**Background**

A consumer toy brand wants a remote-controlled boxing robot toy for children from five. It is sold in pairs, so that two players can fight. Each robot drives, punches, and throws out a small pilot when its rival lands a blow on its chest. A contract toy moulder makes it. The infrared handset is a separate project.

**Goals**

- Drive both ways at 0.3 m/s or more on a hard floor, and turn on the spot.
- Punch with either arm on command, and finish the stroke within 0.4 s.
- Throw the pilot when a twin robot's punch lands anywhere on the chest target. The child resets it without tools.
- Survive a child who twists the torso, lifts an arm or pushes the robot along, switched on or off.

**Constraints**

- Volume: 100,000 robots a year.
- Size at rest: at most 210 mm high, 260 mm wide and 130 mm deep. Mass with cells: at most 600 g.
- Supply: 4.5 V from AA cells (IEC LR6, up to 14.5 x 50.5 mm). The cells may be reached only with a tool, and the door's fastener must not come loose from it.
- Commands arrive at 38 kHz infrared.
- Safety: ISO 8124-1. The pilot is a small part and must rise less than 100 mm.
- Use: indoors, dry, on hard floors.
- Price: lower middle of the toy shelf, so cost matters at every part.
- Tooling and labour: side actions in a mould only where a part cannot do without them. Assembly is by hand with power screwdrivers.

---

## What the fight asks for

At the 600 g limit the robot weighs 5.9 N. On a hard floor, with a rolling drag of a tenth, driving takes 0.6 N. The harder loads come from people: a blocked fist, a twisted torso, a push along the floor. The pilot needs a quick release but little energy.

## Standing and turning

Four wheels would scrub sideways in every turn. I use two driven 60 mm tyres, about 99 mm apart, and a tail roller 47.6 mm behind their axle. The robot turns on the spot by running them in opposite directions.

The cells lie low between the wheels. The centre of mass is then an estimated 5 mm behind the axle, so the roller carries 5/47.6, about a tenth. That gives good grip but lets the robot nod when it stops. A skid under each foot, 1.5 mm off the floor, catches it.

## One motor for both punches

| Option | Result |
|---|---|
| A motor in each shoulder | One more motor and gearbox than a shared drive, and 34 g of motors 150 mm up |
| One motor that twists the waist, with the arms worked by the twist | Three motors in all, no wires in the arms, and the torso's swing adds to the blow |

I take the second. The torso turns 60 degrees each way round a fixed post with a 10 mm crank. The crank slides an acetal bar by 10 x sin 60 = 8.7 mm, and the bar pushes a 7.5 mm lever on one upper arm. That swings the arm through 70 degrees, and a spring brings it back. A tie link behind each upper arm works the elbow: the left opens 45 degrees to a jab, the right closes 60 degrees to a hook.

## Motors and gears

All three drives use the same gearbox: three stages of 42 to 10 teeth, or 74 to 1, behind a 130-size motor. At 4.5 V the motor gives about 0.7 mN m at its best.

| Axis | Needed | Given |
|---|---|---|
| Each wheel | 0.6 N x 30 mm / 2 = 9 mN m | 0.7 x 74 x 0.73 = 38 mN m |
| Waist | about 30 mN m greased, 60 dry | 0.7 x 194 x 0.66 = 90 mN m |

The bare gearbox would give the waist only 38 mN m, too little when dry. A further pair of 42 to 16 teeth makes it 194 to 1.

A slip clutch sits before that last pair. Its spring presses a dog with 30 degree ramps against the pinion, and it should slip at 0.17 to 0.22 N m at the waist. Stalled, the motor would give 2.2 x 194 x 0.66 = 280 mN m there, so at 4.5 V the greased clutch slips before the motor stalls.

Each wheel's hub is an 8 mm nylon journal in an acetal cover. The tyre stands 2.1 mm off the body. I estimate that its top leans in by 1.3 mm under load, and 1.7 mm after creep.

## Throwing the pilot

A solenoid would need current and a driver. A spring that the child cocks needs neither, and the blow itself can release it.

The chest plate is about 105 mm wide and slides 1.8 mm on two posts. Its guides flare, so a blow on one lobe rocks the plate without jamming it. After 1 mm its trigger has rocked a latch off the helmet, then off the seat. Two tails on the seat throw the helmet open, and the seat throws the pilot.

The ejector spring has a rate of 79,000 x 0.45⁴ / (8 x 5.05³ x 20) = 0.16 N/mm. It is compressed 14.8 mm when cocked, which gives 2.3 N, and is almost slack after the 14 mm stroke.

## Materials and processes at 100,000 a year

This volume pays for steel moulds, and moulding forms bosses, guides and hooks at no extra labour.

| Pieces | Material | Process |
|---|---|---|
| Base, legs, collar, chassis, torso, hoods, forearms, chest plate, helmet, visor, wheels, gear cases, ejector frame, battery door, power slider | ABS | injection moulded |
| Cluster gears, gear covers, waist pinion, clutch cup, crank cap, punch bar, tie links, seat, latch, roller | acetal | injection moulded |
| Motor pinions, output gears, clutch dog, waist hub, upper arms | PA6 | injection moulded |
| Tyres; pilot | TPE; soft PVC | injection moulded |
| Cell contacts | brass C260, nickel plated | stamped |
| Springs | spring steel | wound |
| Board | FR4 | etched, reflow soldered |

Housings have 1.8 mm walls and covers 1.6 mm. The torso, base, hoods and forearms are split so that each half leaves its mould without slides. Openings at the seams are notches through which the core runs on. Slides or side cores remain in the helmet, collar, chassis, ejector frame, wheel, waist hub and upper arms, for cross holes and the tyre's groove.

Motors, pins, screws, switches, speaker, receiver and plugs are bought.

## Power and wires

Three AA cells feed one board, which carries a resettable fuse and the slide switch. Each motor has its own bridge and fuse. The bridges rest open, so pushed wheels turn freely, and a 5.6 V zener diode takes what the motors then generate.

Seven thin leads pass through the hollow waist post, with slack for the twist. They end in a plug for each torso half.

## Building and opening it

1. Build the three gearboxes, the chassis with its wheels, the collar with the waist drive, the ejector and the two arms as separate groups.
2. Screw the legs and board to the base's front. Add the chassis and collar, then close the base with four screws.
3. Set the torso's front on the waist hub, plug in the leads, lay in the punch bar and close the torso with four screws.
4. Slide each hood onto its stub and drive one long screw.
5. Fit the cells and the door.

An arm comes off with its one long screw. The drives are reached by removing the base's rear; to take out the waist's gearbox, the torso and the waist hub must come off too.

## Check against the brief

| Target | Verdict |
|---|---|
| 0.3 m/s, turn on the spot | Met by calculation at 4.5 V: 110 rpm x 188 mm = 0.35 m/s. As the cells run down, it falls short below about 4.5 x 0.3/0.35 = 3.9 V; a faster gear ratio, which the torque allows, must mend that. Turning: the roller resists with at most 0.6 x 47.6 = 29 mN m, and the tyres give 38/30 x 99 = 125 mN m |
| Punch within 0.4 s | 60/220 = 0.27 s from the middle at running speed; with the start included, to be tested. From the other side it is 120/220 = 0.55 s, so the controller must centre the torso after each punch |
| Any chest blow throws the pilot | To be tested, above all at the edge of a lobe |
| Reset without tools | Met: press the seat down against 2.3 N, shut the lid |
| Pilot under 100 mm | Lid shut: about 85 mm estimated, to be tested. Lid open: **missed** |
| Survives a child's hands | To be tested |
| 210 x 260 x 130 mm | Met: about 188 x 232 x 108 mm |
| 600 g | Estimates run from 480 to 530 g; to be weighed |
| 4.5 V, cells behind a tool | Met: three AA cells, with 44.4 x 53.7 mm of room for 43.5 x 50.5 mm and the springs, and a screw that stays in the door |
| 38 kHz infrared | Receiver fitted; reception to be tested, and each robot of a pair needs its own code |
| ISO 8124-1 as a whole | To be tested |
| Cost | Not costed; to be priced before release |

Weak spots that I know of:

- **Open lid.** The seat can be cocked and fired while the lid is open, and then no energy goes into the lid. The seat then hooks 1.3 mm higher, and the spring still stores 0.5 x 0.157 x (13.5² - 0.8²) = 14 mJ, enough to lift the 6 g of seat and pilot by about 0.24 m. Before sale the ejector spring must be weakened to give the seat and pilot less than 0.006 x 9.81 x 100 = 5.9 mJ over its whole stroke, and a stronger spring at the lid's hinge must open the helmet instead. The model below still has the old springs. With the new ones, the latch must be tested again for a light blow, and so must the throw from a shut lid: the seat's tails wait there for the helmet to open, and the end of the weaker stroke may not lift the pilot clear of the seat.
- **Right hook.** It ends on the centre line, where a rival that stands square meets it with its raised left guard. The left jab is the one that scores. The hook's or the guard's elbow angle must change so that both do.
- **Clutch grease.** Dry, the clutch may hold to about 0.5 N m, and the motor would then stall at 0.6 A, which a fuse that trips by 1 A may not cut. A softer clutch spring must bring the dry slip under 280 mN m, and the controller must switch off a stalled motor.
- **Wheel drives.** They have no slip clutch. The load on their teeth when a child presses and pushes must be worked out; if they are too weak, they need one.
- **Receiver.** It looks backward, toward the player, and may lose the handset when the robot turns round. A second one, facing forward, must close that gap.
- **Mould wear.** Some shut-off faces in the moulds for hoods, helmet, seat, tie links and ejector frame lean under 2 degrees and will wear first. They need more lean or hardened inserts.

design.py (build123d, millimetres) builds the pieces and their assembly, and ends with product, the parts list, where each made piece names the folder of its shop programs. Its other words: bodies: what moves as one, the first standing still; joins: how the copies of a body hold; joints: a tree, each at 0 in the pose drawn; stops: copies that meet at the end of a range; loops: pins that close a linkage; couples: gears, screws, belts and cables; followers: pushed along until they touch; rolls: how it runs on the floor; springs: their two ends; cables: drawn only; order: each copy with the way it comes from, and how far; show: about six seconds of the product at work; along: threaded on before the wire is fixed; bends: pressed aside as the other moves; seat: steadied by a rider; yearly: how many are made in a year; spec: the ratings, loads, sizes and flows of such a product; drives: what moves each axis; tools: tool points with their payload. Part 1 of 4:

FILE: design.py
"""Remote-controlled boxing robot toy: two driven wheels, a twisting waist that swings the arms, and an ejector seat."""

from functools import cache
from math import acos, atan2, cos, degrees, hypot, pi, radians, sin, tan

from build123d import *

# The robot faces -y, its left is +x, and the waist turns about the z axis.

# Mouldings
WALL, COVER_WALL, THIN_WALL = 1.8, 1.6, 1.4  # housings; covers; small pieces
DRAFT, RIB_DRAFT = 1, 0.6
COVE, ROOT = 0.8, 0.4  # radii of inside corners: between walls; at the foot of ribs and bosses
SHUT_OFF = 4  # the lean of a window's edge, along which the halves of its mould close on each other
PLAY = 0.2  # running fits
END_PLAY = 0.4  # of the waist's hub and pinion, so that the screws over them clamp neither
LIP_H = 1.2  # the step by which two halves meet
SCREW_D, SCREW_L, SCREW_HEAD, SCREW_HEAD_H, SCREW_PITCH = 2.3, 8, 4.4, 1.9, 1.04
FLANGE_D, FLANGE_H = 7.5, 0.6  # washer head
PILOT_D, PILOT_L, CLEAR_D = 1.85, 7.5, 2.6
BOSS_D, SINK_D, TUBE_D, TUBE_FLOOR = 4.8, 5, 7.6, 1.5
PIN_D, PIN_TIGHT, PIN_SNUG, PIN_FREE, PINION_BORE = 2, 1.98, 2.06, 2.2, 1.94  # 2 mm pins and shafts, and their bores

# Base
BASE_HALF, BASE_BOTTOM, BASE_TOP, BASE_BACK = 44.6, 5, 82.8, 47
BELLY = [(0, BASE_BOTTOM), (-26, 5.5), (-32.3, 11.8), (-38, 46.8), (-26, 64), (-6, 78), (0, 78.2)]  # y, z
PANEL_PLAN = [(0, -35.7), (11.7, -35.7), (19.5, -31.5), (24, -20), (24.5, 0)]
PANEL_SIDE = [(0, 43), (-35.7, 44), (-35.7, 68.7), (-31, 73.5), (0, 74.2)]
DRUM_R, DRUM_BOTTOM = 30, 60  # the cone under the belt, at its narrow end
RUMP = [(0, BASE_TOP), (23, 82.4), (38, 78), (BASE_BACK, 68), (BASE_BACK, 8), (45, 5.8), (0, BASE_BOTTOM)]
ARCH_PLAN = [(56.3, 0), (51.5, 26.5), (34, BASE_BACK)]
ARCH_FACETS = [((50, 0, BASE_TOP), (56.3, 0, 77.4), (36, 21, 82.4)), ((56.3, 0, 77.4), (51.5, 26.5, 54), (40, 22, 76))]
RUMP_FACET = ((44.6, 19, 5), (30, BASE_BACK, 5), (44.6, 36, 30))
ARCH_R, ARCH_BOTTOM = 32.3, 33.3
HATCH_HALF, HATCH = 37.3, {-1: [(35.6, -26.3)], 1: [(36.3, 14), (23, 44.2)]}  # the opening in the bottom: at the seam, and its corners in each half
BASE_SCREWS = [(-30, 13.6), (30, 13.6)]  # x, z; they pass through the chassis's tabs
BELT_SCREWS = [(-28.5, 73), (28.5, 73)]  # they pass through the collar's tabs
TAB_T, SIDE_WALL = 1.8, 1.9  # the side walls hold both lips of the seam
KNOB_W, KNOB_H, KNOB_Z, KNOB_FRONT, KNOB_SEAT, KNOB_TRAVEL = 6.6, 5.4, 71, -36.8, -30.8, 4
KNOB_FLANGE, KNOB_SPARE = (8, 3.4), 0.3  # the slot is that much longer at each end, so that the switch itself ends the travel

# Legs, in their own frame: x across, y backward
LEG_YAW, LEG_OFFSET, LEG_EDGE, LEG_SEAM = 25, 23.6, 1, 0.2
SOLE = [(-70, 5.4), (-20, 4.6)]
SHIN_SIDE = [(-59.3, 5), (-71, 40.9), (-60.3, 46.3), (-43, 47.5)]
SHIN_FACETS = [((14.6, -70.9, 40.6), (20, -64.5, 40), (23.3, -48.5, 5)), ((20, -64.5, 40), (23.3, -48.5, 5), (20.8, -42.8, 39.5)),
               ((14.6, -70.9, 40.6), (20, -64.5, 40), (17.6, -60.3, 46.3)), ((20, -64.5, 40), (17.6, -60.3, 46.3), (20, -42.8, 47.4))]
FOOT_SIDE = [(-70.4, 5), (-70.3, 12.5), (-69.2, 16.7), (-64.8, 22), (-53, 23), (-53, 5)]
FOOT_FACETS = [((14.6, -70.3, 5), (14.6, -70.3, 15), (18.4, -53.6, 5)), ((12.2, -70.3, 5), (12.2, -70.3, 12), (15.1, -68, 5)),
               ((11.6, -69.2, 16.7), (13.6, -64.8, 22), (16.2, -63, 20)), ((11.6, -69.2, 16.7), (12.2, -70.3, 12.5), (15.1, -68, 13))]
KNEE_SIDE = [(-20, 37), (-68.2, 39), (-67.4, 53.1), (-65.7, 56.4), (-60.3, 60.5), (-20, 62)]
KNEE_FACETS = [((9.6, -68, 42), (9.6, -67.4, 53), (12.8, -64.6, 48)), ((12.8, -64.6, 45), (12.8, -64.6, 55), (14.2, -50, 50)),
               ((10, -65.7, 56.4), (11, -60.3, 60.5), (13.2, -60.5, 56.8)), ((9.6, -67.4, 53.1), (10, -65.7, 56.4), (12.8, -64.4, 53.3))]
THIGH_SIDE = [(-20, 48.9), (-58.5, 50.3), (-60.5, 52.3), (-60.2, 61.5), (-58.3, 64.3), (-30.6, 82.8), (-10, 83.6)]
THIGH_FACETS = [((-20, -59, 55), (-20, -59, 65), (-20.9, -37, 60)), ((-16, -58.3, 64.3), (-20, -59, 58.8), (-16.5, -36.5, 79)),
                ((-20, -59, 52.6), (-17.8, -58.5, 50.3), (-20.9, -37, 52)), ((18, -58.5, 55), (18, -58.5, 65), (27.4, -23.8, 65)),
                ((13.3, -58.3, 64.3), (18, -58.5, 59), (19, -30.6, 82.8)), ((21.7, -21.1, 83.1), (27.4, -23.8, 77.4), (19, -30.6, 82.8)),
                ((18, -58.5, 52.6), (15.8, -58.5, 50.3), (22, -43.7, 52))]
LEG_ARCH_R = 34
SHIN_RIM = [(-21.3, 3), (-33.8, 43), (-36, 48.5)]  # y, z of the shin's edge beside the wheel
SHIN_RIM_X, SOLE_END = 59, -27.5
LEG_SCREW_X, LEG_SCREW_Z = 33, (20.5, 37)
SKID_X, SKID_W, SKID_Y, SKID_Z = -6, 2, (-66, -57, -50), 1.5  # a skid under each foot, clear of the floor, catches a nod

# Wheels and tail roller
AXLE_Y, TYRE_R, TYRE_W, RIM_R, WHEEL_X = -7, 30, 6, 25.8, 46.7  # the tyre stays clear of the base when the loaded wheel leans in
RIM_FLANGE_R, DOME_R, DOME_TOP, WHEEL_SINK_D = 27.2, 25, 11.4, 7.4
BEAD, BEAD_H, TYRE_STRETCH = 0.7, 0.9, 0.6  # a bead keeps the tyre from creeping inward
ROLLER_D, ROLLER_W, ROLLER_TREAD, ROLLER_FORK, ROLLER_PIN_L, ROLLER_GATE = 7, 4.4, 3.6, 5.4, 10, (2.3, 0, 1.2)
ROLLER_Y = 40.6  # the robot stands on its two tyres and this roller

# Chassis with the bay for three AA cells (IEC LR6, 14.5 x 50.5)
FLOOR_Z, FLOOR_T, FLOOR_PLAN = 7.5, 1.6, [(42, -25.3), (42, 19.5), (29, 43.6)]  # at the seam it clears the base by 0.7, room for the gate's stub
UPRIGHT_T, UPRIGHT_TOP = 1.8, 27.6
CELL_D, CELL_L, CELL_PITCH, CELL_Z = 14.3, 50.3, 14.6, 14.7
BAY_HALF, BAY_FRONT, BAY_BACK, BAY_ROOF = 22.2, -20.5, 34.5, 22.2
CONTACT_T, CONTACT_W, CONTACT_H, CONTACT_TAG, CONTACT_EYE, CONTACT_BARB = 0.4, 13.4, 13, (3.7, 5.2), 3.6, 0.3
DIMPLE_D, DIMPLE_H = 3.6, 0.5  # it brings each contact within 0.65 of the lips, and a cell's pip is 1 long at least
DOOR_Z, DOOR_SCREW, DOOR_TABS, DOOR_TAB_W, DOOR_TONGUE, DOOR_SLIDE = (5.4, 7), (-13, 38.9), (-12, 12), 6, 6, 1.8
CAPTIVE_D, CAPTIVE_NECK, CAPTIVE_THREAD, DOOR_LIP_D = 2.5, (1.8, 6), 4, 2.1  # the door's screw is run through the door once, and its neck then stays there
INSERT_D, INSERT_L, INSERT_TOP = 3.5, 4, 15.2

# Gearbox, used three times: output at the origin, pointing to +z
MODULE, PINION_TEETH, GEAR_TEETH, SHIFT, BACKLASH = 0.5, 10, 42, 0.35, 0.1
CENTRES = MODULE * (PINION_TEETH + GEAR_TEETH) / 2
MOTOR_AT = (13.5, 4)
FIRST_BEARING = 135  # of the first shaft, seen from the motor
CASE_FLOOR, CASE_H, COVER_T, POCKET_R = 1.6, 12.8, 1.6, 11.4
LEVELS, GEAR_W, PINION_W, OUTPUT_W = (2.1, 5.4, 9.1), 2.6, 4, 3.4
SHAFT_L, SHAFT_Z = 16, -0.9
JOURNAL_D, JOURNAL_END, STUB_D, STUB_FLATS, STUB_END = 8, 18.6, 7, 5.2, 27.1
CASE_MOUNTS, CASE_SCREWS = [(-13, -6), (13, -6)], [(-5.6, 23.4), (16.4, 19.8)]
CASE_X, SLEEVE_L, MOTOR_BACKING = 24, 11, 0.4
MOTOR_D, MOTOR_FLATS, MOTOR_L, MOTOR_CAP, MOTOR_TABS = 20.1, 15.1, 25, 5, 3  # size 130 can
MOTOR_BOSS, MOTOR_BOSS_H, MOTOR_SHAFT_L, MOTOR_TAB_X, PINION_Z = 6.1, 1.6, 9, 6.6, 2.2

# Belt collar and waist drive
BELT_R, BELT_EDGE, NECK_R, NECK_Z = 37.3, 85.4, 25.1, 93.6
BUCKLE_ANGLE, BUCKLE_RISE = 27, 0.7
WELL_R, DECK_Z = 23.5, 84.6
POST_D, POST_TOP, POST_SCREW_X = 16, 104.5, 4.7
WAIST_MODULE, WAIST_PINION_TEETH, WAIST_TEETH, WAIST_GEAR_W = 0.6, 16, 42, 6
WAIST_BEARING, WAIST_CASE_Z, WAIST_SWING = 76, 53.6, 60
HUB_D, HUB_TOP, FIN_X, FIN_Z, FIN_T = 20.4, POST_TOP - END_PLAY, 16, 100.6, 2.2
LUG_W, STOP_R, STOP_BLOCK, LUG_R, LUG_BEARING = 3.6, 14, 4.2, 16.5, -73  # the lug's flanks meet the stops, and its tip works the home switch
CLUTCH_D, CLUTCH_SHAFT_D, CLUTCH_FLATS, DOG_Z, DOG_T, DOG_TOOTH, DOG_RAMP = 11, 6, 4.4, 79.3, 2.7, 0.8, 30
CUP_D, CUP_FLOOR, DOG_EAR_R, DOG_EAR_W, DOG_EARS = 14.4, 1.6, 7, 3, (60, 180, 300)  # the dog slides on its ears, outside its ramps, so that friction cannot lock it
CRANK_R, CRANK_PIN_D, CRANK_TOP, CAP_T, CAP_SLOT = 10, 4, 114.6, 1.8, (4.6, 4.4)
HOME_SWITCH, HOME_LEADS = (-8, -17.3, 87.2), (-12.5, -17.2)
# Leaf switch: its contacts close after 0.45 mm at the nose, which the lug presses in by 1 mm, and the seat by 1.7 less its play
LEAF_H, LEAF_T, LEAF_HOLE, LEAF_NOSE, LEAF_CONTACT, LEAF_GAP = 3.5, 0.15, (0, -1.5), (12.5, 2.4), 9.6, 0.25
LEAF_PEG, LEAF_PEG_D = (4.4, -2.7), 1.4  # keeps it from turning on its screw

# Board, upright behind the front panel
BOARD_W, BOARD_H, BOARD_T, BOARD_Y, BOARD_Z = 44, 33, 1.6, -19, 60.5
BOARD_HOLES, BOARD_RESTS = [(-17.5, 66), (17.5, 66)], [(-19.5, 48), (19.5, 48)]
POWER_LEAD, SIGNAL_LEAD, EH, PH, ZH = 1.1, 0.7, 2.5, 2, 1.5  # 26 and 32 AWG; the pitches of JST's EH, PH and ZH plugs
PLUGS = {"battery": (-13.6, -12.5, 2, EH), "right": (-5, -12.5, 2, PH), "waist": (4, -12.5, 2, PH), "left": (13, -12.5, 2, PH),
         "home": (-11.5, 13, 2, ZH), "torso": (14.3, 13.3, 7, ZH)}  # place on the board, pins, pitch
SWITCH_BODY, SWITCH_LEVER, SWITCH_PINS = (12.7, 6.9, 8), (4, 3, 4), (-4.7, 0, 4.7)

# Torso
CHEST_OUTLINE = [(0, 156.3), (29.6, 169.6), (47.5, 165.6), (57.8, 143.9), (54.7, 125.4), (31.7, 107.7), (0, 116.5)]  # x, z at the seam
CHEST_DRAFT, CHEST_CORNER, TORSO_BACK, BACK_BEVEL = 2.5, 11, 27, 5
FRAME_R, FRAME_Y, FRAME_Z, RECESS_DEPTH = 200, -30, 146, 5.5
FRAME_BEAD = (3.2, 0.4)  # the bead round the chest is set off by a step, with no hollow behind it
WAIST_ROWS = [(94, 24.6, (23.8, 8), (17.8, 17.8), 24.2), (97.7, 27, (26.6, 9), (22, 21.2), 26.2), (126, 27, (26.6, 9), (22, 21.2), 26.2)]  # z, half width, two corners, half depth
PLATE_OUTLINE = [(0, 151.9), (29.2, 165.3), (44.2, 162), (52.9, 143.8), (50.3, 127.6), (31.3, 112), (0, 120.8)]
PLATE_CORNER, PLATE_NOOK, PLATE_EDGE = 9, 5.8, 5.1
PLATE_TRAVEL, RIM_TRAVEL = 1.8, 3.5  # its middle trips the latch after 1 mm, and has moved 1.3 when a blow on one lobe brings that rim down
LOBE_PEAK, LOBE_R = (7, -39, 141), 95
GUIDE_AT, GUIDE_D, GUIDE_END, PLATE_SPRING_SEATS = (30, 134), 5, -15, (-31.2, -23.2)
GUIDE_L, GUIDE_FLARE = 10, 2.6  # the guides flare, so that a blow on one lobe rocks the plate without jamming it
TRIGGER_Z, TRIGGER_D, TRIGGER_GAP = 148.5, 3.2, 0.3
TOP_PAD, SIDE_PAD = ((39, 167.4), -12.6), ((44, 117.2), -142.4)  # x, z and lean
TORSO_SCREWS = [(-41, 153), (41, 153)]
STUB, STUB_DEPTH = (44, 60.6, 156, 164.4), 7
STUB_SCREW, STUB_SCREW_L = (56.4, 160.2), 22  # it passes through hood and stub
BAR_Z, BAR_T, BAR_Y, BAR_GUIDE_X = 142.9, 3.8, (0.2, 3.8), 50
FORK_Z, FORK_REST = (109.4, 116.4), (10, 113.6)  # a rib behind the fork keeps the bar from rolling
FORK_PLAY = 0.1  # over the crank pin, at the back of the slot, whose draft opens it to a running fit where the pin works
SPEAKER_Z, RECEIVER_AT = 131, (24, 153)
SEAT_SWITCH = (13.5, -16.3, 121.3)
LOOM_SOCKETS = {"chest": ((26, -9, 121), 2), "back": ((24, 14.5, 128), 5)}  # the mouth of each shell's socket for the waist's loom, and its pins
LOOM_PITCH, LOOM_PLUG, LOOM_SOCKET_L = 1.25, (3.2, 4), 7  # Molex PicoBlade, wire to wire: the plug's thickness and length

# Head: helmet and visor lift as the cockpit's lid
HEAD_W, HEAD_FRONT, HEAD_BACK, HEAD_CORNER = 33.8, -21.8, 15.4, 15
HEAD_BASE, HEAD_TOP, HEAD_CROWN = 157, 184.6, 13
VISOR_LINE = [(-5, 192), (-5.6, 173.7), (-19.9, 160.4), (-32, 159.8)]
VISOR_TAB = [(4.8, -12.6), (7.2, -5.4)]
VISOR_OUT, TAB_TOP = 0.3, 186
VISOR_SCREW_Y, VISOR_TONGUE = 1.5, 2.8
CREST, EAR_Z, EAR_D, EAR_X = (7.2, 15.2, -2.5, 9), 169, 9, 19.9
LID_HINGE, LID_SWING = (20, 160.5), 100
LID_EAR_X, LID_LUG_X = (5, 7), (7.3, 9.3)
LID_SPRING = LID_WIRE, LID_COIL_R, LID_COILS, LID_LEG = 0.35, 1.8, 8.5, 7

# Ejector
WELL, WELL_Z = (10.4, -13.2, 8.4), (147.8, 156.2)  # inside: half width, front, back
WELL_CORNER, WELL_LEAD, WELL_LEAD_ANGLE = 1.6, 0.7, 30  # a chamfer round the rim leads the seat back in
STEM_Y, STEM_D, STEM_BOTTOM, SEAT_TRAVEL = -6.3, 8.6, 122, 14
SEAT_Z, SEAT_FRONT, SPRING_FLOOR, CATCH_TOP, CATCH_TIP = 148.2, -11, 121.5, 124.5, -14.6
LATCH_PIVOT, LATCH_W, LATCH_HUB_R, LATCH_SWING = (-13.6, 140.7), 4, 2.2, 12.5
LATCH_FRONT, LATCH_BACK, LATCH_SPRING_Z, LATCH_SPRING_SEAT, LEDGE_TOP = -17.2, -15.1, 134, -21.9, 159.1
LID_HOOK, LID_BARB, SEAT_HOOK, SEAT_SLACK = 1, 14, 1.35, 1.3  # the lid's hook frees at 3.1 degrees, the seat's at 5.3; the shut lid presses the seat off its hook
LID_SLACK = 0.3  # between the hook and the shut lid's ledge, so that the hook drops in before the lid's rim meets the torso
SEAT_TAIL_X, SEAT_TAIL_END, SEAT_TAIL_H = (7.35, 9.25), 16.1, 3.4
DECK_RIB_X, DECK_RIB_Z = (5.2, 6.8), 150
FRAME_SCREWS, FRAME_TAB_Y = [(-16.5, 152), (16.5, 152)], -9
PILOT_H, PILOT_Y = 24, -1

# Shoulder hoods
SHOULDER = (69.4, 149.7)
HOOD_DRAFT = 1.5
HOOD_CENTRE, HOOD_PROFILE = (54, 148.2), [(35.4, 0), (34.9, 10.3), (31.4, 15.4), (26.3, 19.3)]  # radius, depth
HOOD_OUTLINE = [(47.6, 190), (47.6, 178.3), (51.3, 172), (51.3, 158.6), (58.4, 143.9), (58.4, 141), (78.8, 141), (95, 168), (95, 190)]
HOOD_NOTCH = [(44, 172.6), (51.6, 172.6), (63, 186), (44, 186)]
DISC_D, DISC_FACE, DISC_BEVEL, ARM_GAP, HOOD_BAND = 25.2, 21.6, 2.2, 9.4, 0.4
HOOD_SCREW, SPRING_PEG = (73, 168), (63, 174.5)
SHOULDER_PIN_D, SHOULDER_PIN_L, SHOULDER_SWING = 3, 30, 70

# Arms, in the frame of the left upper arm: origin on the shoulder, x along the elbow's axis
ARM_TILT, ELBOW = 21.5, (6.4, -37.6)
ARM_EDGES = [((-3.6, -5), (1.1, -28.5)), ((6.6, -5), (11.7, -28.5))]  # inboard, outboard
ARM_W, ARM_FRONT, ARM_BACK, ARM_HUB_R, EYE_R = 10.6, -6, 4.4, 4, 4.3
TAIL_R, TAIL_D, HORN_R, SPRING_Y = 7.5, 4, 6.5, -9.2
LINK_Y, LINK_GUIDE = (4.6, 7.2), (4.6, -20)
LINK_OUTLINE = [(-3, 7.4), (-8, 3.4), (-8, -3), (-5, -7), (-1.6, -22.5), (1.1, -25.2), (1.1, -41), (11.7, -41), (11.7, -25.4), (12.2, -24), (8.8, -5), (8.8, 2.6), (3, 7.4)]
ELBOW_CRANK, LINK_BACK, CAM_PIN_L = 6.4, 2.4, 10
ELBOW_SWING = {1: 45, -1: 60}  # the left elbow opens to a jab and the right one closes to a hook
EYE_TOOTH = (10, 2.6)  # it stops the forearm from opening further, so that a child's hand does not load the link
EYE_BORE = 5.2
BEND = {1: 102, -1: 29}  # left and right elbow, at rest

# Forearm, in its own frame: x toward the knuckles, y toward the thumb, z outward along the elbow's axis
BARREL_D, BARREL_HALF, BARREL_BEVEL, SLOT_HALF, SLOT_DRAFT, ELBOW_PIN_L = 20.6, 12.4, 2, 5.6, 3, 18
WRIST = (7, 17, 4.6, 6)  # from, to, half height, half width
STEP, CUFF = (14.5, 25, 15, 15, 11, 4), (23, 31, 20.7, 18.2, 10, 2.2)  # from, to, half height, half width, corner, bevel
PALM, FINGERS, FINGER_W = (27, 48, 12.8, -10.3), (45, 59.4, 61, -12.6), 9
THUMB = (35, 45.3, 4.5, 16.9, -15)
HAND_SEAM, HAND_HALF, HAND_END, HAND_BACK = 5.2, 16.4, 60.4, 15
BUCKLE, BUCKLE_PIT = (36, 52.4, 19, 1.2, 12.6), (40, 48.4, 16.9)
FIST_PEG_X, FIST_LENGTH = 51, {1: 0.76, -1: 0.93}  # ahead of its cuff, the guarding fist is the shorter
FIST_PEG_D, FIST_BITE = 3, 0.07
STUD_D, STUD_Y, STUD_X, STUD_BEVEL, HAND_PAD = 15.8, 8.1, (56.5, 62.8), 0.9, (47, 56, 10.5, 1.2)  # the hooking fist has two studs, and a pad on its back

# Springs: outer diameter, wire, active coils, free length, fitted length
# The ejector's is all but slack at the top of its stroke: the pilot, a small part, flies less than the 100 mm that ISO 8124-1 allows it.
SPRINGS = {"ejector": (5.5, 0.45, 20, 41.5, SEAT_Z - SPRING_FLOOR), "chest": (7.2, 0.3, 4, 10, PLATE_SPRING_SEATS[1] - PLATE_SPRING_SEATS[0]),
           "latch": (3.4, 0.2, 4, 6.4, LATCH_FRONT - LATCH_SPRING_SEAT), "clutch": (9.6, 0.8, 2, 11, 5.5),
           "cell": (6.6, 0.5, 2, 7.2, BAY_BACK - BAY_FRONT - CELL_L - 2 * CONTACT_T - DIMPLE_H), "arm": (3.4, 0.3, 22, 12, 19.1)}
COIL_GAP = 0.05  # between the turns of a torsion spring

SIDES = (1, -1)  # left and right; for halves, rear and front
X, Y, Z = Vector(1, 0, 0), Vector(0, 1, 0), Vector(0, 0, 1)
FAR = 150


# ---------------------------------------------------------------- features that many pieces use

def polar(r, angle, about=(0, 0)):
    return about[0] + r * cos(radians(angle)), about[1] + r * sin(radians(angle))


def rect(a0, a1, b0, b1):
    return [(a0, b0), (a1, b0), (a1, b1), (a0, b1)]


def whole(half):
    """An outline from its half on the side of +x."""
    return half + [(-a, b) for a, b in reversed(half) if a]


def sheet(axis, at):
    """The sketch plane square to an axis; its coordinates are the two others, in their order."""
    return {"x": Plane.YZ.offset(at), "y": Plane.XZ.offset(-at), "z": Plane.XY.offset(at)}[axis]


def drafted(sketch, axis, start, end, draft=RIB_DRAFT):
    """A flat sketch, extruded along an axis. It narrows toward the end by the draft, or widens if that is negative."""
    way = {"x": X, "y": Y, "z": Z}[axis] * (1 if end > start else -1)
    plane = sheet(axis, start)
    with BuildPart() as body:
        extrude(plane * sketch, abs(end - start), dir=way)
    solid = body.solid()
    sides = [face for face in solid.faces() if abs(face.normal_at().dot(way)) < 0.01]
    return solid.draft(sides, Plane(plane.origin, z_dir=way), draft) if draft else solid


def outline(points, corner=0, grow=0):
    """A polygon with round corners, whose sides may stand further out by grow."""
    if sum(a[0] * b[1] - a[1] * b[0] for a, b in zip(points, points[1:] + points[:1])) < 0:
        points = points[::-1]
    outward = [(Vector(b) - Vector(a)).cross(Z).normalized() for a, b in zip(points, points[1:] + points[:1])]
    with BuildSketch() as sketch:
        Polygon(*(Vector(p) + (m + n) * grow / (1 + m.dot(n)) for p, m, n in zip(points, outward[-1:] + outward, outward)), align=None)
        if corner:
            fillet(sketch.vertices(), corner)
    return sketch.sketch


def pad(axis, points, start, end, draft=RIB_DRAFT, corner=0, grow=0):
    """A drafted extrusion of a polygon: a rib, a lug or a pocket."""
    return drafted(outline(points, corner, grow), axis, start, end, draft)


def peg(at, way, d, length, draft=RIB_DRAFT):
    """A boss or a cored hole, d across where it starts."""
    plane = Plane(at, z_dir=way)
    if not draft:
        return Solid.make_cylinder(d / 2, length, plane)
    return Solid.make_cone(d / 2, d / 2 - length * tan(radians(draft)), length, plane)


def bore(at, way, d, length, lead=0.0):
    """A plain hole, with a lead-in at its mouth."""
    hole = peg(at, way, d, length, 0)
    return hole.fuse(peg(at, way, d + 2 * lead, lead, 45)) if lead else hole


def pilot(at, way, length=PILOT_L):
    """The cored hole in which a screw forms its thread."""
    return peg(at, way, PILOT_D + 0.06, length, 0.55).fuse(peg(at, way, PILOT_D + 0.6, 0.3, 45))


def sunk_hole(at, way, length, floor=TUBE_FLOOR):
    """Clearance hole and counterbore; at is on the face that the screw draws down, way points to its head."""
    return [bore(Vector(at) - way * 2, way, CLEAR_D, floor + 3), coved(peg(Vector(at) + way * floor, way, SINK_D, length, -RIB_DRAFT), -way, (SINK_D - SCREW_HEAD) / 2)]


def facet(a, b, c):
    a, b, c = Vector(a), Vector(b), Vector(c)
    return Plane(a, z_dir=(b - a).cross(c - a))


def flanks(axis, points):
    """The planes along an axis through a chain of points."""
    near, far = sheet(axis, 0), sheet(axis, 1)
    return [facet(near.from_local_coords(a), near.from_local_coords(b), far.from_local_coords(a)) for a, b in zip(points, points[1:])]


def paired(planes, across=X):
    flip = lambda v: v - across * 2 * v.dot(across)
    return planes + [Plane(flip(p.origin), z_dir=flip(p.z_dir)) for p in planes]


def faceted(middle, planes, wall=0.0, edge=0.0):
    """A block cut to its facets. With a wall: the room inside it. With an edge: its edges are rounded."""
    middle = Vector(middle)
    block = Solid.make_box(FAR, FAR, FAR, Plane(middle - Vector(FAR, FAR, FAR) / 2))
    for plane in planes:
        out = plane.z_dir if (plane.origin - middle).dot(plane.z_dir) > 0 else -plane.z_dir
        block = block.split(Plane(plane.origin - out * (wall + edge), z_dir=out), Keep.BOTTOM)
    return block.offset_3d([], edge) if edge else block


def leaning(at, out, pull, draft=DRAFT):
    """A face that looks along out, drafted for a mould half that leaves along pull."""
    return Plane(at, z_dir=out + pull * tan(radians(draft)))


def mirrored(part, plane=Plane.YZ):
    with BuildPart() as other:
        mirror(part, about=plane)
    return other.part


def notches(part, x=None, y=None, z=None, least=40):
    """The inside corners of a part whose middles lie at, or between, these coordinates. The surface turns there by least degrees or more;
    a negative least gives the outside corners."""
    spans = [sorted(v) if isinstance(v, tuple) else (-1e3, 1e3) if v is None else (v, v) for v in (x, y, z)]
    sides, found = {}, ShapeList()
    for face in part.faces():
        for edge in face.edges():
            sides.setdefault(edge, []).append((face, edge))
    for (face, edge), (other, _) in (pair for pair in sides.values() if len(pair) == 2):
        at = edge @ 0.5
        if all(low - 0.01 < v < high + 0.01 for v, (low, high) in zip(at, spans)):
            a, b = face.normal_at(at), other.normal_at(at)
            if a.get_angle(b) > abs(least) and a.cross(b).dot(edge % 0.5) * least < 0:
                found.append(edge)
    return found


def footed(feature, at, way, radius=ROOT):
    """A boss or rib with a radius round its foot; it rises along way from a flat floor through at."""
    with BuildPart() as body:
        add([feature, bore(at, -way, 3 * FAR, FAR)])
        fillet([edge for edge in notches(body.part) if abs((edge @ 0.5 - Vector(at)).dot(way)) < 0.01], radius)
        split(bisect_by=Plane(at, z_dir=way))
    return body.part


def rooted(room, features, radius=ROOT):
    """The room in a shell, less its bosses and ribs: each meets the walls with a radius, but ends square at the seam."""
    with BuildPart() as rest:
        add(room)
        for feature in features:
            add(feature, mode=Mode.SUBTRACT)
            box = feature.bounding_box()
            near = notches(rest.part, *zip(box.min, box.max), least=-20)
            fillet([edge for edge in near if abs(edge.center().Y) > 1 and feature.distance_to(edge @ 0.5) < 0.001], radius)
    return rest.part


def coved(pocket, way, radius=COVE):
    """A pocket with a radius round its floor, which lies farthest along way."""
    return pocket.fillet(radius, pocket.faces().sort_by(Axis((0, 0, 0), way))[-1].edges())


def coil_room(outer, wire, length):
    """A coil spring at its fitted length."""
    with BuildPart() as spring:
        add(bore((0, 0, 0), Z, outer, length))
        Hole(outer / 2 - wire)
    return spring.part


# ---------------------------------------------------------------- outer shapes; with a wall, each gives the room inside it

def belt_seat(side):
    return leaning((0, 0, BASE_TOP), Z, Y * side, RIB_DRAFT)


def base_sides(side, wall):
    return paired([leaning((BASE_HALF - (SIDE_WALL - wall if wall > 0 else 0), 0, 0), X, Y * side)])


@cache
def base_front_skin(wall=0.0):
    past, cove = Plane.XZ.offset(-3), COVE if wall > 0 else 0
    flare = degrees(atan2(BELT_R - DRUM_R, BASE_TOP - DRUM_BOTTOM))
    with BuildPart() as skin:
        add(faceted((0, -15, 40), flanks("x", BELLY) + base_sides(-1, wall) + [past], wall, cove if wall else 0.6))
        add(faceted((0, -15, 60), paired(flanks("z", PANEL_PLAN[1:])) + flanks("x", PANEL_SIDE) + [past], wall, cove))
        add(peg((0, 0, DRUM_BOTTOM), Z, 2 * (DRUM_R - wall / cos(radians(flare))), BASE_TOP - DRUM_BOTTOM + 0.8, -flare))
        if not wall:
            split(bisect_by=belt_seat(-1), keep=Keep.BOTTOM)
        split(bisect_by=Plane.XZ.offset(-1 if wall else 0))
    return skin.part


@cache
def rump_planes():
    return flanks("x", RUMP) + paired(flanks("z", ARCH_PLAN) + [facet(*f) for f in ARCH_FACETS]) + [Plane.XZ.offset(4)]


@cache
def base_rear_skin(wall=0.0, arches=False):
    under = leaning((0, ARCH_PLAN[1][1], ARCH_BOTTOM), -Z, Y, SHUT_OFF)
    with BuildPart() as skin:
        add(faceted((0, 20, 50), rump_planes() + ([under] if arches else base_sides(1, wall) + paired([facet(*RUMP_FACET)])), wall, COVE if wall else 0))
        if not arches:  # the seat of the belt
            add(bore((0, 0, BASE_TOP - 10 - wall), Z, 2 * (BELT_R - 0.85 * wall), 11 + wall))
        if not wall:
            split(bisect_by=belt_seat(1), keep=Keep.BOTTOM)
        split(bisect_by=Plane.XZ.offset(1 if wall else 0), keep=Keep.BOTTOM)
    return skin.part


@cache
def collar_skin():
    slope = (NECK_Z - BELT_EDGE) / (BELT_R - NECK_R)
    with BuildPart() as buckle:  # a raised field in front, whose lower edge hangs in a curve
        with BuildSketch(Plane.XZ):
            top = [(r, NECK_Z + BUCKLE_RISE - slope * (r - NECK_R)) for r in (NECK_R + 1.6, BELT_R + 4)]
            Polygon((top[0][0], BASE_TOP), (top[1][0], BASE_TOP), top[1], top[0], align=None)
        revolve(axis=Axis.Z)
        with BuildSketch() as field:
            with BuildLine():
                corners = [polar(BELT_R + 0.1, -90 + s * BUCKLE_ANGLE) for s in SIDES]
                Polyline(corners[0], (0, 0), corners[1])
                ThreePointArc(corners[0], (0, -BELT_R - 1.8), corners[1])
            make_face()
        add(drafted(field.sketch, "z", BASE_TOP, NECK_Z + 2, 3), mode=Mode.INTERSECT)
    with BuildPart() as skin:
        with BuildSketch(Plane.XZ) as profile:
            Polygon((0, BASE_TOP), (BELT_R, BASE_TOP), (BELT_R - 0.1, BELT_EDGE), (NECK_R, NECK_Z), (0, NECK_Z), align=None)
            fillet(profile.vertices().sort_by(Axis.X)[-2], 1)
        revolve(axis=Axis.Z)
        add(buckle.part)
    return skin.part


def leg_place(side):
    return Rot(0, 0, side * LEG_YAW) * Pos(side * LEG_OFFSET, 0, 0)


@cache
def leg_skin(wall=0.0):
    """The left leg, running on backward past its seams."""
    sole = flanks("x", SOLE)[0]
    past = [Plane.XZ.offset(6 - 2 * wall), sole if wall else Plane.XY.offset(-4)]
    edge = COVE if wall else LEG_EDGE
    with BuildPart() as skin:
        add(faceted((0, -50, 25), flanks("x", SHIN_SIDE) + paired([facet(*f) for f in SHIN_FACETS]) + past, wall, edge))
        add(faceted((0, -62, 12), flanks("x", FOOT_SIDE) + paired([facet(*f) for f in FOOT_FACETS]) + past, wall, edge))
        add(faceted((0, -55, 50), flanks("x", KNEE_SIDE) + paired([facet(*f) for f in KNEE_FACETS]) + past, wall, edge))
        add(faceted((0, -40, 62), flanks("x", THIGH_SIDE) + [facet(*f) for f in THIGH_FACETS] + past, wall, edge))
        if not wall:
            split(bisect_by=Plane(sole.origin, z_dir=sole.z_dir * (1 if sole.z_dir.Z > 0 else -1)))
    return skin.part


def ball(depth):
    """The chest frame's curved front, or a face that much behind it."""
    return Solid.make_sphere(FRAME_R, Plane((0, FRAME_Y + depth + FRAME_R, FRAME_Z)))


def butterfly(half, corner, grow=0.0):
    """The two-lobed outline of the chest."""
    with BuildSketch() as sketch:
        add(outline(whole(half), grow=grow))
        fillet([v for v in sketch.vertices() if abs(v.X) > 1], corner + grow)
        fillet([v for v in sketch.vertices() if abs(v.X) < 1], 1.5 - min(grow, 0))
    return sketch.sketch


def plate_recess(wall=0.0):
    """The chest plate slides in it."""
    with BuildPart() as recess:
        add(drafted(butterfly(PLATE_OUTLINE, PLATE_CORNER, 0.35 + 0.7 * wall), "y", -12, FRAME_Y - 4, -RIB_DRAFT))
        add(ball(RECESS_DEPTH + wall), mode=Mode.SUBTRACT)
        if not wall:
            fillet(recess.faces().filter_by(GeomType.SPHERE)[0].edges(), ROOT)
    return recess.part


def waist_floor(side, wall):
    return leaning((0, 0, WAIST_ROWS[0][0] + wall + 0.05), -Z, Y * side)


def waist_skin(side, wall=0.0):
    with BuildPart() as skin:
        for k, (z, half, a, b, deep) in enumerate(WAIST_ROWS):
            inset = wall * (1.1 if k else 0.5)
            with BuildSketch(Plane.XY.offset(z + wall * (0.3 if k else 1))):
                with BuildLine():
                    for s in SIDES:
                        Polyline((0, 0), (s * (half - inset), 0), (s * (a[0] - inset), side * a[1]), (s * (b[0] - 0.8 * inset), side * (b[1] - 0.8 * inset)))
                    ThreePointArc((b[0] - 0.8 * inset, side * (b[1] - 0.8 * inset)), (0, side * (deep - inset)), (0.8 * inset - b[0], side * (b[1] - 0.8 * inset)))
                make_face()
        loft(ruled=True)
        split(bisect_by=waist_floor(side, wall), keep=Keep.BOTTOM)
        if wall:
            fillet(notches(skin.part, y=(side, side * FAR), z=(0, WAIST_ROWS[1][0]), least=-35), COVE)
            if side < 0:
                add(plate_recess(wall), mode=Mode.SUBTRACT)
                fillet(notches(skin.part, y=(-WAIST_ROWS[1][3][1], -FAR), z=(CHEST_OUTLINE[5][1], CHEST_OUTLINE[6][1] + 1), least=-60), COVE)
    return skin.part


def torso_pads(side, wall=0.0):
    """Armour pads on top of the chest and under its flanks, each with a sunk field."""
    pads = []
    for ((x, z), lean), half, high, long in ((TOP_PAD, 6.3, 3.2, 18), (SIDE_PAD, 7, WALL, 21)):
        planes = paired([facet((half, 0, 0), (half - 0.8, 0, high), (half - 0.6, side * long, 0))])
        planes += flanks("x", [(side * (long + 3), -3), (side * (long - 4), high - 0.7), (0, high), (-side * 4, high), (-side * 4, -3)]) + [Plane.XY.offset(-3 - 2 * wall)]
        with BuildPart() as one:
            add(faceted((0, side * 5, 0), planes + ([Plane.XZ.offset(-side * (long + 1))] if wall else []), wall, COVE if wall else 0.6))
            if not wall:
                add(pad("y", rect(-half + 2.6, half - 2.6, high - 0.9, high + 4), side * 4, side * (long - 1), -2.5), mode=Mode.SUBTRACT)
        if not wall or high > wall:
            pads += [Pos(s * x, 0, z) * Rot(0, -s * lean, 0) * one.part for s in SIDES]
    return pads


@cache
def torso_skin(side, wall=0.0):
    """The front (-1) or rear (1) half."""
    with BuildPart() as skin:
        add(drafted(butterfly(CHEST_OUTLINE, CHEST_CORNER, -wall), "y", 0, TORSO_BACK - wall if side > 0 else FRAME_Y - 2, CHEST_DRAFT))
        if side > 0:
            chamfer(skin.faces().sort_by(Axis.Y)[-1].edges(), BACK_BEVEL - 0.6 * wall)
        else:
            add(ball(RECESS_DEPTH + wall if wall else FRAME_BEAD[0]), mode=Mode.INTERSECT)
            if not wall:
                with BuildPart() as bead:
                    add(drafted(butterfly(CHEST_OUTLINE, CHEST_CORNER, -FRAME_BEAD[1]), "y", 0, FRAME_Y - 2, CHEST_DRAFT) & ball(0))
                    fillet(bead.faces().filter_by(GeomType.SPHERE)[0].edges(), 0.9)
        if wall:
            fillet(notches(skin.part, y=(side, side * FAR), least=-30), COVE)
        add(waist_skin(side, wall))
        add(torso_pads(side, wall))
        if not wall:
            add([pad("y", rect(s * STUB[0], s * STUB[1], *STUB[2:]), 0, side * STUB_DEPTH, DRAFT, 1.5) for s in SIDES])
            fillet(notches(skin.part, y=(side, side * STUB_DEPTH), z=STUB[2:]), ROOT)
            if side > 0:  # between waist and back
                fillet(notches(skin.part, x=(-WAIST_ROWS[1][1], WAIST_ROWS[1][1]), y=(1, TORSO_BACK), z=(WAIST_ROWS[1][0] + 1, WAIST_ROWS[2][0])), ROOT)
            else:
                add(plate_recess(), mode=Mode.SUBTRACT)
                add(pad("y", whole([(0, HEAD_BASE - 2.4), (5, HEAD_BASE - 0.3)]), HEAD_FRONT + 2, HEAD_FRONT - 2.6, DRAFT))  # a step under the chin
        split(bisect_by=Plane.XZ, keep=Keep.TOP if side < 0 else Keep.BOTTOM)
    return skin.part


@cache
def plate_skin(wall=0.0):
    (x, y, z), top, low = LOBE_PEAK, PLATE_OUTLINE[0][1], PLATE_OUTLINE[-1][1]
    with BuildSketch() as shape:
        add(outline([(a or -0.7, b + (0 if a else 0.2 if b < z else -0.3)) for a, b in PLATE_OUTLINE], grow=-wall))
        fillet(shape.vertices().sort_by(Axis.X)[2:], PLATE_CORNER - wall)
        fillet(shape.vertices().sort_by(Axis.X)[:2], PLATE_NOOK - wall)
    with BuildPart() as lobe:
        add(drafted(shape.sketch, "y", -16, y - 2, RIB_DRAFT))
        add(Solid.make_sphere(LOBE_R - wall, Plane((x, y + LOBE_R, z))), mode=Mode.INTERSECT)
        fillet(lobe.faces().filter_by(GeomType.SPHERE)[0].edges(), PLATE_EDGE - wall)
        split(bisect_by=Plane.YZ)
    with BuildPart() as skin:
        add([lobe.part, mirrored(lobe.part)])
        if not wall:  # a web fills the nooks between the lobes
            add(pad("y", whole([(0, top - 0.1), (5, top + 1.6), (5, low - 0.9), (0, low + 0.1)]), -16, FRAME_Y - 1.5, RIB_DRAFT))
    return skin.part


@cache
def dome(grow=0.0):
    """The visor's outer face, or a face that much outside it."""
    with BuildPart() as head:
        with BuildSketch(Plane.XY.offset(HEAD_BASE)):
            with Locations((0, (HEAD_FRONT + HEAD_BACK) / 2)):
                RectangleRounded(HEAD_W + 2 * grow, HEAD_BACK - HEAD_FRONT + 2 * grow, HEAD_CORNER + grow)
        extrude(amount=HEAD_TOP - HEAD_BASE + grow, taper=2)
        fillet(head.faces().sort_by(Axis.Z)[-1].edges(), HEAD_CROWN + grow)
    return head.part


def face_opening(grow=0.0):
    return pad("x", VISOR_LINE + [(VISOR_LINE[-1][0], VISOR_LINE[0][1])], -30, 30, 0, grow=grow)


@cache
def helmet_skin():
    with BuildPart() as skin:
        add(dome(COVER_WALL))
        add(dome(COVER_WALL + 0.6) & pad("z", rect(-25, 25, -30, -3.4), HEAD_BASE, VISOR_LINE[1][1] + 0.3, DRAFT))  # jaw guard
        for s in SIDES:
            add(dome(COVER_WALL + 1.9) & pad("z", rect(s * CREST[0], s * CREST[1], *CREST[2:]), HEAD_TOP - 14, HEAD_TOP + 6, 3, 1))
            with BuildSketch(Plane.YZ) as ear:
                with BuildLine():
                    r = EAR_D / 2
                    Polyline((-r, EAR_Z), (-r - 1, HEAD_BASE - 3), (r + 1, HEAD_BASE - 3), (r, EAR_Z))
                    ThreePointArc((-r, EAR_Z), (0, EAR_Z + r - 0.3), (r, EAR_Z))
                make_face()
            with BuildPart(mode=Mode.ADD):
                add(drafted(ear.sketch_local, "x", s * 16, s * (EAR_X + 1), 20))
                split(bisect_by=leaning((s * EAR_X, 0, EAR_Z), X * s, Z, 3), keep=Keep.BOTTOM)
                split(bisect_by=Plane.XY.offset(HEAD_BASE))
    return skin.part


@cache
def hood_body(wall=0.0):
    (r0, _), (r1, y1), (r2, y2), (r3, y3) = HOOD_PROFILE
    with BuildPart() as body:
        with BuildSketch(Plane((HOOD_CENTRE[0], 0, HOOD_CENTRE[1]))) as profile:
            with BuildLine():
                band = [(r1 - wall, y1 - 0.3 * wall)] + ([] if wall else [(r1 - HOOD_BAND, y1 + 0.1)])  # a raised band runs over the crown
                Polyline((r3 - 0.3 * wall, y3 - wall), (0, y3 - wall), (0, 0), (r0 - wall, 0), *band)
                ThreePointArc(band[-1], (r2 - 0.7 * wall, y2 - 0.7 * wall), (r3 - 0.3 * wall, y3 - wall))
            make_face()
            fillet([v for v in profile.vertices() if v.X > 1 and v.Y > (y1 / 2 if wall else y2)], 5 - wall)
        revolve(axis=Axis((HOOD_CENTRE[0], 0, HOOD_CENTRE[1]), Y))
    return body.part


def hood_disc(wall=0.0):
    with BuildPart() as disc:
        add(peg((SHOULDER[0], 0, SHOULDER[1]), Y, DISC_D - 2 * wall, DISC_FACE - wall, DRAFT))
        chamfer(disc.edges().sort_by(Axis.Y)[-1], DISC_BEVEL - 0.6 * wall)
        if wall:
            fillet(disc.edges().filter_by(GeomType.CIRCLE).sort_by(Axis.Y)[1:], COVE)
    return disc.part


@cache
def hood_skin():
    """The rear half of the left hood."""
    with BuildPart() as skin:
        add(hood_body())
        add(pad("y", HOOD_OUTLINE, 0, DISC_FACE, HOOD_DRAFT, 0.8), mode=Mode.INTERSECT)
        add(hood_disc())
    return skin.part


@cache
def hood_room():
    """A wall beside the notch parts it in two."""
    (a, b), (c, d) = HOOD_NOTCH[1:3]
    with BuildSketch() as plan:
        add(outline(HOOD_OUTLINE[:5] + HOOD_OUTLINE[6:], grow=-COVER_WALL))
        add(outline([(a - 3, b - 1.4), (a + 0.6, b - 1.4), (c + 1.6 + (c - a) / 2, d + (d - b) / 2), (c + (c - a) / 2, d + (d - b) / 2), (a, b), (a - 3, b)]), mode=Mode.SUBTRACT)
        fillet(plan.vertices(), COVE + 0.6)
    with BuildPart() as room:
        for field in plan.faces():
            with BuildPart() as hollow:
                add(drafted(field, "y", 0, DISC_FACE, HOOD_DRAFT) & hood_body(COVER_WALL))
                fillet(notches(hollow.part, y=(0.1, DISC_FACE), least=-20), COVE)
        add(hood_disc(COVER_WALL))
    return room.part


def cuff_ring(half, sizes, wall):
    """Half of the cuff, or of the step behind it."""
    start, end, high, wide, corner, bevel = sizes
    with BuildPart() as ring:
        with BuildSketch(Plane.YZ.offset(start + wall)) as plan:
            add(outline(whole([(high + 0.3 - wall, -half * 6), (high - 1 - wall, half * (wide - wall))])))
            fillet(plan.vertices().sort_by(Axis.Y)[::half][2:], corner - wall)
        extrude(amount=end - start - 2 * wall)
        ends = ring.faces().filter_by(Axis.X).sort_by(Axis.X)
        chamfer([e for face in ends[:2 if sizes == CUFF else 1] for e in face.edges() if e.center().Z * half > -5], bevel - 0.6 * wall)
        for x, out in ((start + wall + 0.1, -X), (end - wall - 0.1, X)):
            split(bisect_by=leaning((x, 0, 0), out, Z * half, RIB_DRAFT), keep=Keep.BOTTOM)
    return ring.part


def forearm_side(half):
    """What lies on the outer (1) or inner (-1) side of the forearm's seam, which steps outward ahead of the cuff."""
    return pad("y", [(-60, 0), (CUFF[1] + 0.3, 0), (CUFF[1] + 2.5, HAND_SEAM), (110, HAND_SEAM), (110, half * 60), (-60, half * 60)], -60, 60, 0)


def ahead(x, side):
    return x if x < CUFF[1] else CUFF[1] + (x - CUFF[1]) * FIST_LENGTH[side]

def knuckle_studs(half, wall):
    start, end = STUD_X[0] - 2 * wall, STUD_X[1] - wall
    with BuildPart() as stud:
        add(bore((start, STUD_Y, HAND_SEAM), X, STUD_D - 2 * wall, end - start))
        if wall:
            split(bisect_by=leaning((0, 1.5 * FINGER_W - wall - 0.1, HAND_SEAM), Y, Z * half), keep=Keep.BOTTOM)
        else:
            chamfer(stud.faces().sort_by(Axis.X)[-1].edges(), STUD_BEVEL)
        for x, out in ((start + 0.1, -X), (end - 0.1, X)):
            split(bisect_by=leaning((x, 0, HAND_SEAM), out, Z * half, RIB_DRAFT), keep=Keep.BOTTOM)
    return [stud.part, mirrored(stud.part, Plane.XZ)]


@cache
def forearm_skin(half, side, wall=0.0):
    """The outer (1) or inner (-1) half of a forearm, right-handed."""
    pull = Z * half

    def lump(x0, x1, y0, y1, top, more=(), seam=0.0, bevel=0.0):
        x0, x1, low = ahead(x0, side), ahead(x1, side), top - half * bevel
        planes = [leaning((x0, 0, seam), -X, pull), leaning((x1, 0, seam), X, pull), leaning((0, y0, seam), -Y, pull), leaning((0, y1, seam), Y, pull)]
        planes += [Plane.XY.offset(top), Plane.XY.offset(-half * 10), *more]
        if bevel:
            planes += flanks("x", [(y0, low), (y0 + bevel, top)]) + flanks("x", [(y1, low), (y1 - bevel, top)]) + flanks("y", [(x1, low), (x1 - bevel, top)])
        return faceted(((x0 + x1) / 2, (y0 + y1) / 2, top - half * 4), planes, wall, wall / 2 or 0.45)

    def ramp(*points):
        return flanks("y", [(ahead(x, side), z) for x, z in points])

    with BuildPart() as skin:
        with BuildPart() as barrel:
            add(peg((0, 0, -half), pull, BARREL_D - 2 * wall, BARREL_HALF + 1 - wall, DRAFT))
            chamfer(barrel.edges().sort_by(Axis.Z)[::half][-1], BARREL_BEVEL - 0.6 * wall)
        add(lump(WRIST[0] - 2 * wall, WRIST[1] + 2 * wall, -WRIST[2], WRIST[2], half * WRIST[3]))
        add(cuff_ring(half, (STEP[0], STEP[1] + 2 * wall, *STEP[2:]), wall))
        add(cuff_ring(half, CUFF, wall))
        if half < 0:
            root, knuckle, tip, top = FINGERS
            add(lump(PALM[0] - wall, PALM[1] + 2 * wall, -PALM[2], PALM[2], PALM[3]))
            add(lump(root, tip + 1, -1.5 * FINGER_W, 1.5 * FINGER_W, top + wall / 2, ramp((knuckle - wall / 2, top), (tip - wall / 2, HAND_SEAM)) + ramp((knuckle - 1.4, top), (knuckle, top + 1.4)), bevel=1.3))
            if not wall:
                for y in (-FINGER_W / 2, FINGER_W / 2):  # grooves between the fingers
                    add(pad("x", [(y - 1.1, top - 0.2), (y, top + 1), (y + 1.1, top - 0.2)], ahead(root, side) - 1, ahead(tip, side), 0), mode=Mode.SUBTRACT)
                    groove = [Wire.make_polygon([(x - 0.9, y, z), (x + 0.2, y - 1.1, z), (x + 0.2, y + 1.1, z)]) for x, z in ((ahead(knuckle, side), top), (ahead(tip, side), HAND_SEAM + 0.5))]
                    add(Solid.make_loft(groove, ruled=True), mode=Mode.SUBTRACT)
            add(lump(*THUMB, bevel=1.2))
            add(lump(CUFF[1] - 2 + wall, HAND_END + 1.2, -HAND_HALF, HAND_HALF, -2.2, ramp((THUMB[1] + 0.7, -2.2), (HAND_END - 2, HAND_SEAM - 1)), HAND_SEAM))
            if not wall:
                add(lump(BUCKLE[0], BUCKLE[1], -BUCKLE[2], BUCKLE[2], BUCKLE[3], ramp((BUCKLE[1], BUCKLE[3] + 2.5), (BUCKLE[1] - 2.5, BUCKLE[3])) + ramp((BUCKLE[0], BUCKLE[3] + 2), (BUCKLE[0] + 2, BUCKLE[3])), HAND_SEAM))
        else:
            back = HAND_BACK - (HAND_PAD[3] / 2 if side < 0 else 0)
            add(lump(CUFF[1] - 3 - wall, HAND_END + 1.2, -HAND_HALF, HAND_HALF, back, ramp((CUFF[1], back - 1.8), (CUFF[1] + 5, back)), HAND_SEAM, 2.2))
            if side < 0 and not wall:
                add(pad("z", rect(HAND_PAD[0], HAND_PAD[1], -HAND_PAD[2], HAND_PAD[2]), back - 0.1, back + HAND_PAD[3], 25))
            if not wall:
                add(lump(BUCKLE[0], BUCKLE[1], -BUCKLE[2], BUCKLE[2], BUCKLE[4], seam=HAND_SEAM, bevel=1.2))
                for s in SIDES:
                    add(pad("z", rect(ahead(BUCKLE_PIT[0], side), ahead(BUCKLE_PIT[1], side), s * BUCKLE_PIT[2], s * 25), HAND_SEAM + 1.2, HAND_BACK, -DRAFT), mode=Mode.SUBTRACT)
        if side < 0:
            add(knuckle_studs(half, wall))
        if not wall:
            add(forearm_side(half), mode=Mode.INTERSECT)
    return skin.part


def arm_place(side):
    return Pos(side * SHOULDER[0], 0, SHOULDER[1]) * Rot(0, -side * ARM_TILT, 0)


def forearm_place(side):
    """The left forearm is the right one mirrored across its thumb."""
    hanging = Plane((side * ELBOW[0], 0, ELBOW[1]), x_dir=-Z, z_dir=X * side).location
    return arm_place(side) * hanging * Rot(0, 0, -side * BEND[side])


# ---------------------------------------------------------------- gears and gearbox

FIRST_AT = polar(CENTRES, FIRST_BEARING, MOTOR_AT)
SECOND_AT = polar(CENTRES, degrees(atan2(FIRST_AT[1], FIRST_AT[0]) + acos(hypot(*FIRST_AT) / 2 / CENTRES)))
SHAFTS = [FIRST_AT, SECOND_AT, (0, 0)]
STAGE, WAIST_STAGE = GEAR_TEETH / PINION_TEETH, WAIST_TEETH / WAIST_PINION_TEETH
COVER_TOP = CASE_H + COVER_T
CLUTCH_AT = polar(WAIST_MODULE * (WAIST_TEETH + WAIST_PINION_TEETH) / 2, WAIST_BEARING)
GEARBOXES = {"left": Plane((CASE_X, AXLE_Y, TYRE_R), x_dir=Y, z_dir=X).location, "right": Plane((-CASE_X, AXLE_Y, TYRE_R), x_dir=-Y, z_dir=-X).location,
             "waist": Plane((*CLUTCH_AT, WAIST_CASE_Z), x_dir=Y, z_dir=Z).location}


def spot(place, *at):
    return (place * Pos(*at)).position


def gear_teeth(module, count, shift, bottom, width):
    """Involute teeth of 20 degrees, the first on +x. The wheel gives the backlash; a pinion's tips are cut back."""
    angle, pitch, pinion = radians(20), module * count / 2, shift > 0
    base, root, tip = pitch * cos(angle), pitch - module * (1.25 - shift), pitch + module * (shift + (0.85 if pinion else 1))
    involute = lambda a: tan(a) - a
    half = lambda r: degrees((pi / 2 + 2 * shift * tan(angle) - (0 if pinion else BACKLASH / module)) / count + involute(angle) - involute(acos(min(base / r, 1))))
    low = max(base, root)
    flank = [low, (2 * low + tip) / 3, tip]
    edges = []
    for k in range(count):
        at = lambda r, s, n=k: (*polar(r, 360 * n / count + s * half(r)), bottom)
        edges += [Edge.make_three_point_arc(*(at(r, -1) for r in flank)), Edge.make_line(at(tip, -1), at(tip, 1)), Edge.make_three_point_arc(*(at(r, 1) for r in flank[::-1]))]
        gap = [at(low, 1), at(root, 1), at(root, -1, k + 1), at(low, -1, k + 1)] if low - root > 0.15 else [at(low, 1), at(low, -1, k + 1)]
        edges += [Edge.make_line(a, b) for a, b in zip(gap, gap[1:])]
    return Solid.extrude(Face(Wire(edges)), Z * width)


def in_mesh(at, teeth, turned, other_at, other_teeth):
    """How far the other gear is turned when its teeth lie in this one's gaps."""
    line = degrees(atan2(other_at[1] - at[1], other_at[0] - at[0]))
    return (line + 180 - (180 - teeth * (line - turned)) / other_teeth) % 360


def two_flats(d, flats):
    with BuildSketch() as section:
        Circle(d / 2)
        Rectangle(d + 1, flats, mode=Mode.INTERSECT)
    return section.sketch


def make_motor_pinion():
    with BuildPart() as pinion:
        add(gear_teeth(MODULE, PINION_TEETH, SHIFT, 0, PINION_W + 0.6))
        add(bore((0, 0, 0), Z, PINION_BORE, 6, 0.2), mode=Mode.SUBTRACT)
    return pinion.part


def make_cluster_gear():
    with BuildPart() as gear:
        add([gear_teeth(MODULE, GEAR_TEETH, -SHIFT, 0, GEAR_W), gear_teeth(MODULE, PINION_TEETH, SHIFT, GEAR_W, PINION_W)])
        add(bore((0, 0, 0), Z, PIN_FREE, 8, 0.3), mode=Mode.SUBTRACT)
    return gear.part


@cache
def output_blank():
    top = LEVELS[2] + OUTPUT_W
    with BuildPart() as gear:
        add(gear_teeth(MODULE, GEAR_TEETH, -SHIFT, LEVELS[2], OUTPUT_W))
        add(peg((0, 0, top), Z, JOURNAL_D, JOURNAL_END - top))
    return gear.part


def output_bore():
    return bore((0, 0, LEVELS[2]), Z, PIN_FREE, SHAFT_Z + SHAFT_L + 0.4 - LEVELS[2], 0.3)


def make_wheel_gear():
    with BuildPart() as gear:
        add([output_blank(), drafted(two_flats(STUB_D, STUB_FLATS), "z", JOURNAL_END, STUB_END)])
        chamfer(gear.faces().sort_by(Axis.Z)[-1].edges(), 0.4)
        add([output_bore(), pilot((0, 0, STUB_END), -Z, STUB_END - SHAFT_L + 2)], mode=Mode.SUBTRACT)
    return gear.part


CLUTCH_TOP = DECK_Z + PLAY + WAIST_GEAR_W + 0.8


def make_clutch_gear():
    """The waist gearbox's last gear, with the shaft of the slip clutch."""
    neck, top = (z - WAIST_CASE_Z for z in (DOG_Z + DOG_T, CLUTCH_TOP + 0.1))
    shoulder = top - (CLUTCH_TOP - DOG_Z - DOG_T) - END_PLAY
    with BuildPart() as gear:
        add([output_blank(), drafted(two_flats(CLUTCH_SHAFT_D, CLUTCH_FLATS), "z", JOURNAL_END, shoulder), peg((0, 0, shoulder), Z, CLUTCH_FLATS - 0.24, top - shoulder)])
        add([output_bore(), peg((0, 0, LEVELS[2] + 5), Z, PILOT_D, neck - LEVELS[2] - 5), pilot((0, 0, top), -Z, top - neck + 1)], mode=Mode.SUBTRACT)
    return gear.part


def clutch_ridges(z):
    half = DOG_TOOTH / tan(radians(DOG_RAMP)) + 0.15
    ridge = pad("x", [(-half, z), (-0.15, z + DOG_TOOTH), (0.15, z + DOG_TOOTH), (half, z)], -CLUTCH_D, CLUTCH_D, 0)
    return [Rot(0, 0, angle) * ridge for angle in (45, 135)]


CUP_Z = WAIST_CASE_Z + JOURNAL_END


def make_clutch_cup():
    """Keyed on the shaft, it holds the spring and drives the dog by its ears."""
    top, half = DOG_Z + DOG_T - 0.3 - CUP_Z, (DOG_EAR_W + PLAY) / 2
    with BuildPart() as cup:
        add(peg((0, 0, 0), Z, CUP_D + 0.2, top))
        add(peg((0, 0, CUP_FLOOR), Z, CLUTCH_D + 0.3, top, -RIB_DRAFT), mode=Mode.SUBTRACT)
        add(peg((0, 0, CUP_FLOOR), Z, 7.8, 2))
        add([Rot(0, 0, a) * pad("z", rect(5, CUP_D, -half, half), DOG_Z - DOG_TOOTH - 0.4 - CUP_Z, top, -RIB_DRAFT) for a in DOG_EARS], mode=Mode.SUBTRACT)
        add([drafted(two_flats(CLUTCH_SHAFT_D + 0.08, CLUTCH_FLATS + 0.08), "z", 0, top), drafted(two_flats(CLUTCH_SHAFT_D + 0.7, CLUTCH_FLATS + 0.7), "z", 0, 0.4, 45)], mode=Mode.SUBTRACT)
    return cup.part


def make_clutch_dog():
    with BuildPart() as dog:
        add(clutch_ridges(DOG_T))
        add(bore((0, 0, 0), Z, CLUTCH_D - 0.4, 6), mode=Mode.INTERSECT)
        add(bore((0, 0, DOG_T), Z, CLUTCH_SHAFT_D + 0.5, 3), mode=Mode.SUBTRACT)
        add(bore((0, 0, 0), Z, CLUTCH_D, DOG_T))
        add([Rot(0, 0, a) * pad("z", rect(4, DOG_EAR_R, -DOG_EAR_W / 2, DOG_EAR_W / 2), 0, DOG_T - 0.3, 0) for a in DOG_EARS])
        Hole((CLUTCH_SHAFT_D + 0.1) / 2)
    return dog.part


PINION_DISC_D = CLUTCH_D + 0.2


def make_waist_pinion():
    """Its disc is a journal, which runs in the collar's deck close under the teeth."""
    disc, height = DECK_Z - 0.1 - DOG_Z - DOG_T, CLUTCH_TOP - DOG_Z - DOG_T
    with BuildPart() as pinion:
        add([peg((0, 0, 0), Z, PINION_DISC_D, disc), gear_teeth(WAIST_MODULE, WAIST_PINION_TEETH, SHIFT / 2, disc, height - disc)])
        add(clutch_ridges(0), mode=Mode.SUBTRACT)
        add(peg((0, 0, 0), Z, CLUTCH_FLATS - 0.04, height), mode=Mode.SUBTRACT)
    return pinion.part


def case_outline(grow, ears, nook=0.0):
    """The outline round the gears; nook is the radius between its lobes."""
    with BuildSketch() as plan:
        with Locations(*SHAFTS):
            Circle(POCKET_R + grow + nook)
        with Locations(MOTOR_AT):
            Circle(4.6 + grow + nook)
        if ears:
            with Locations(*CASE_MOUNTS, *CASE_SCREWS):
                Circle(BOSS_D / 2 + 0.3 + nook)
        if nook:
            offset(amount=-nook)
    return plan.sketch
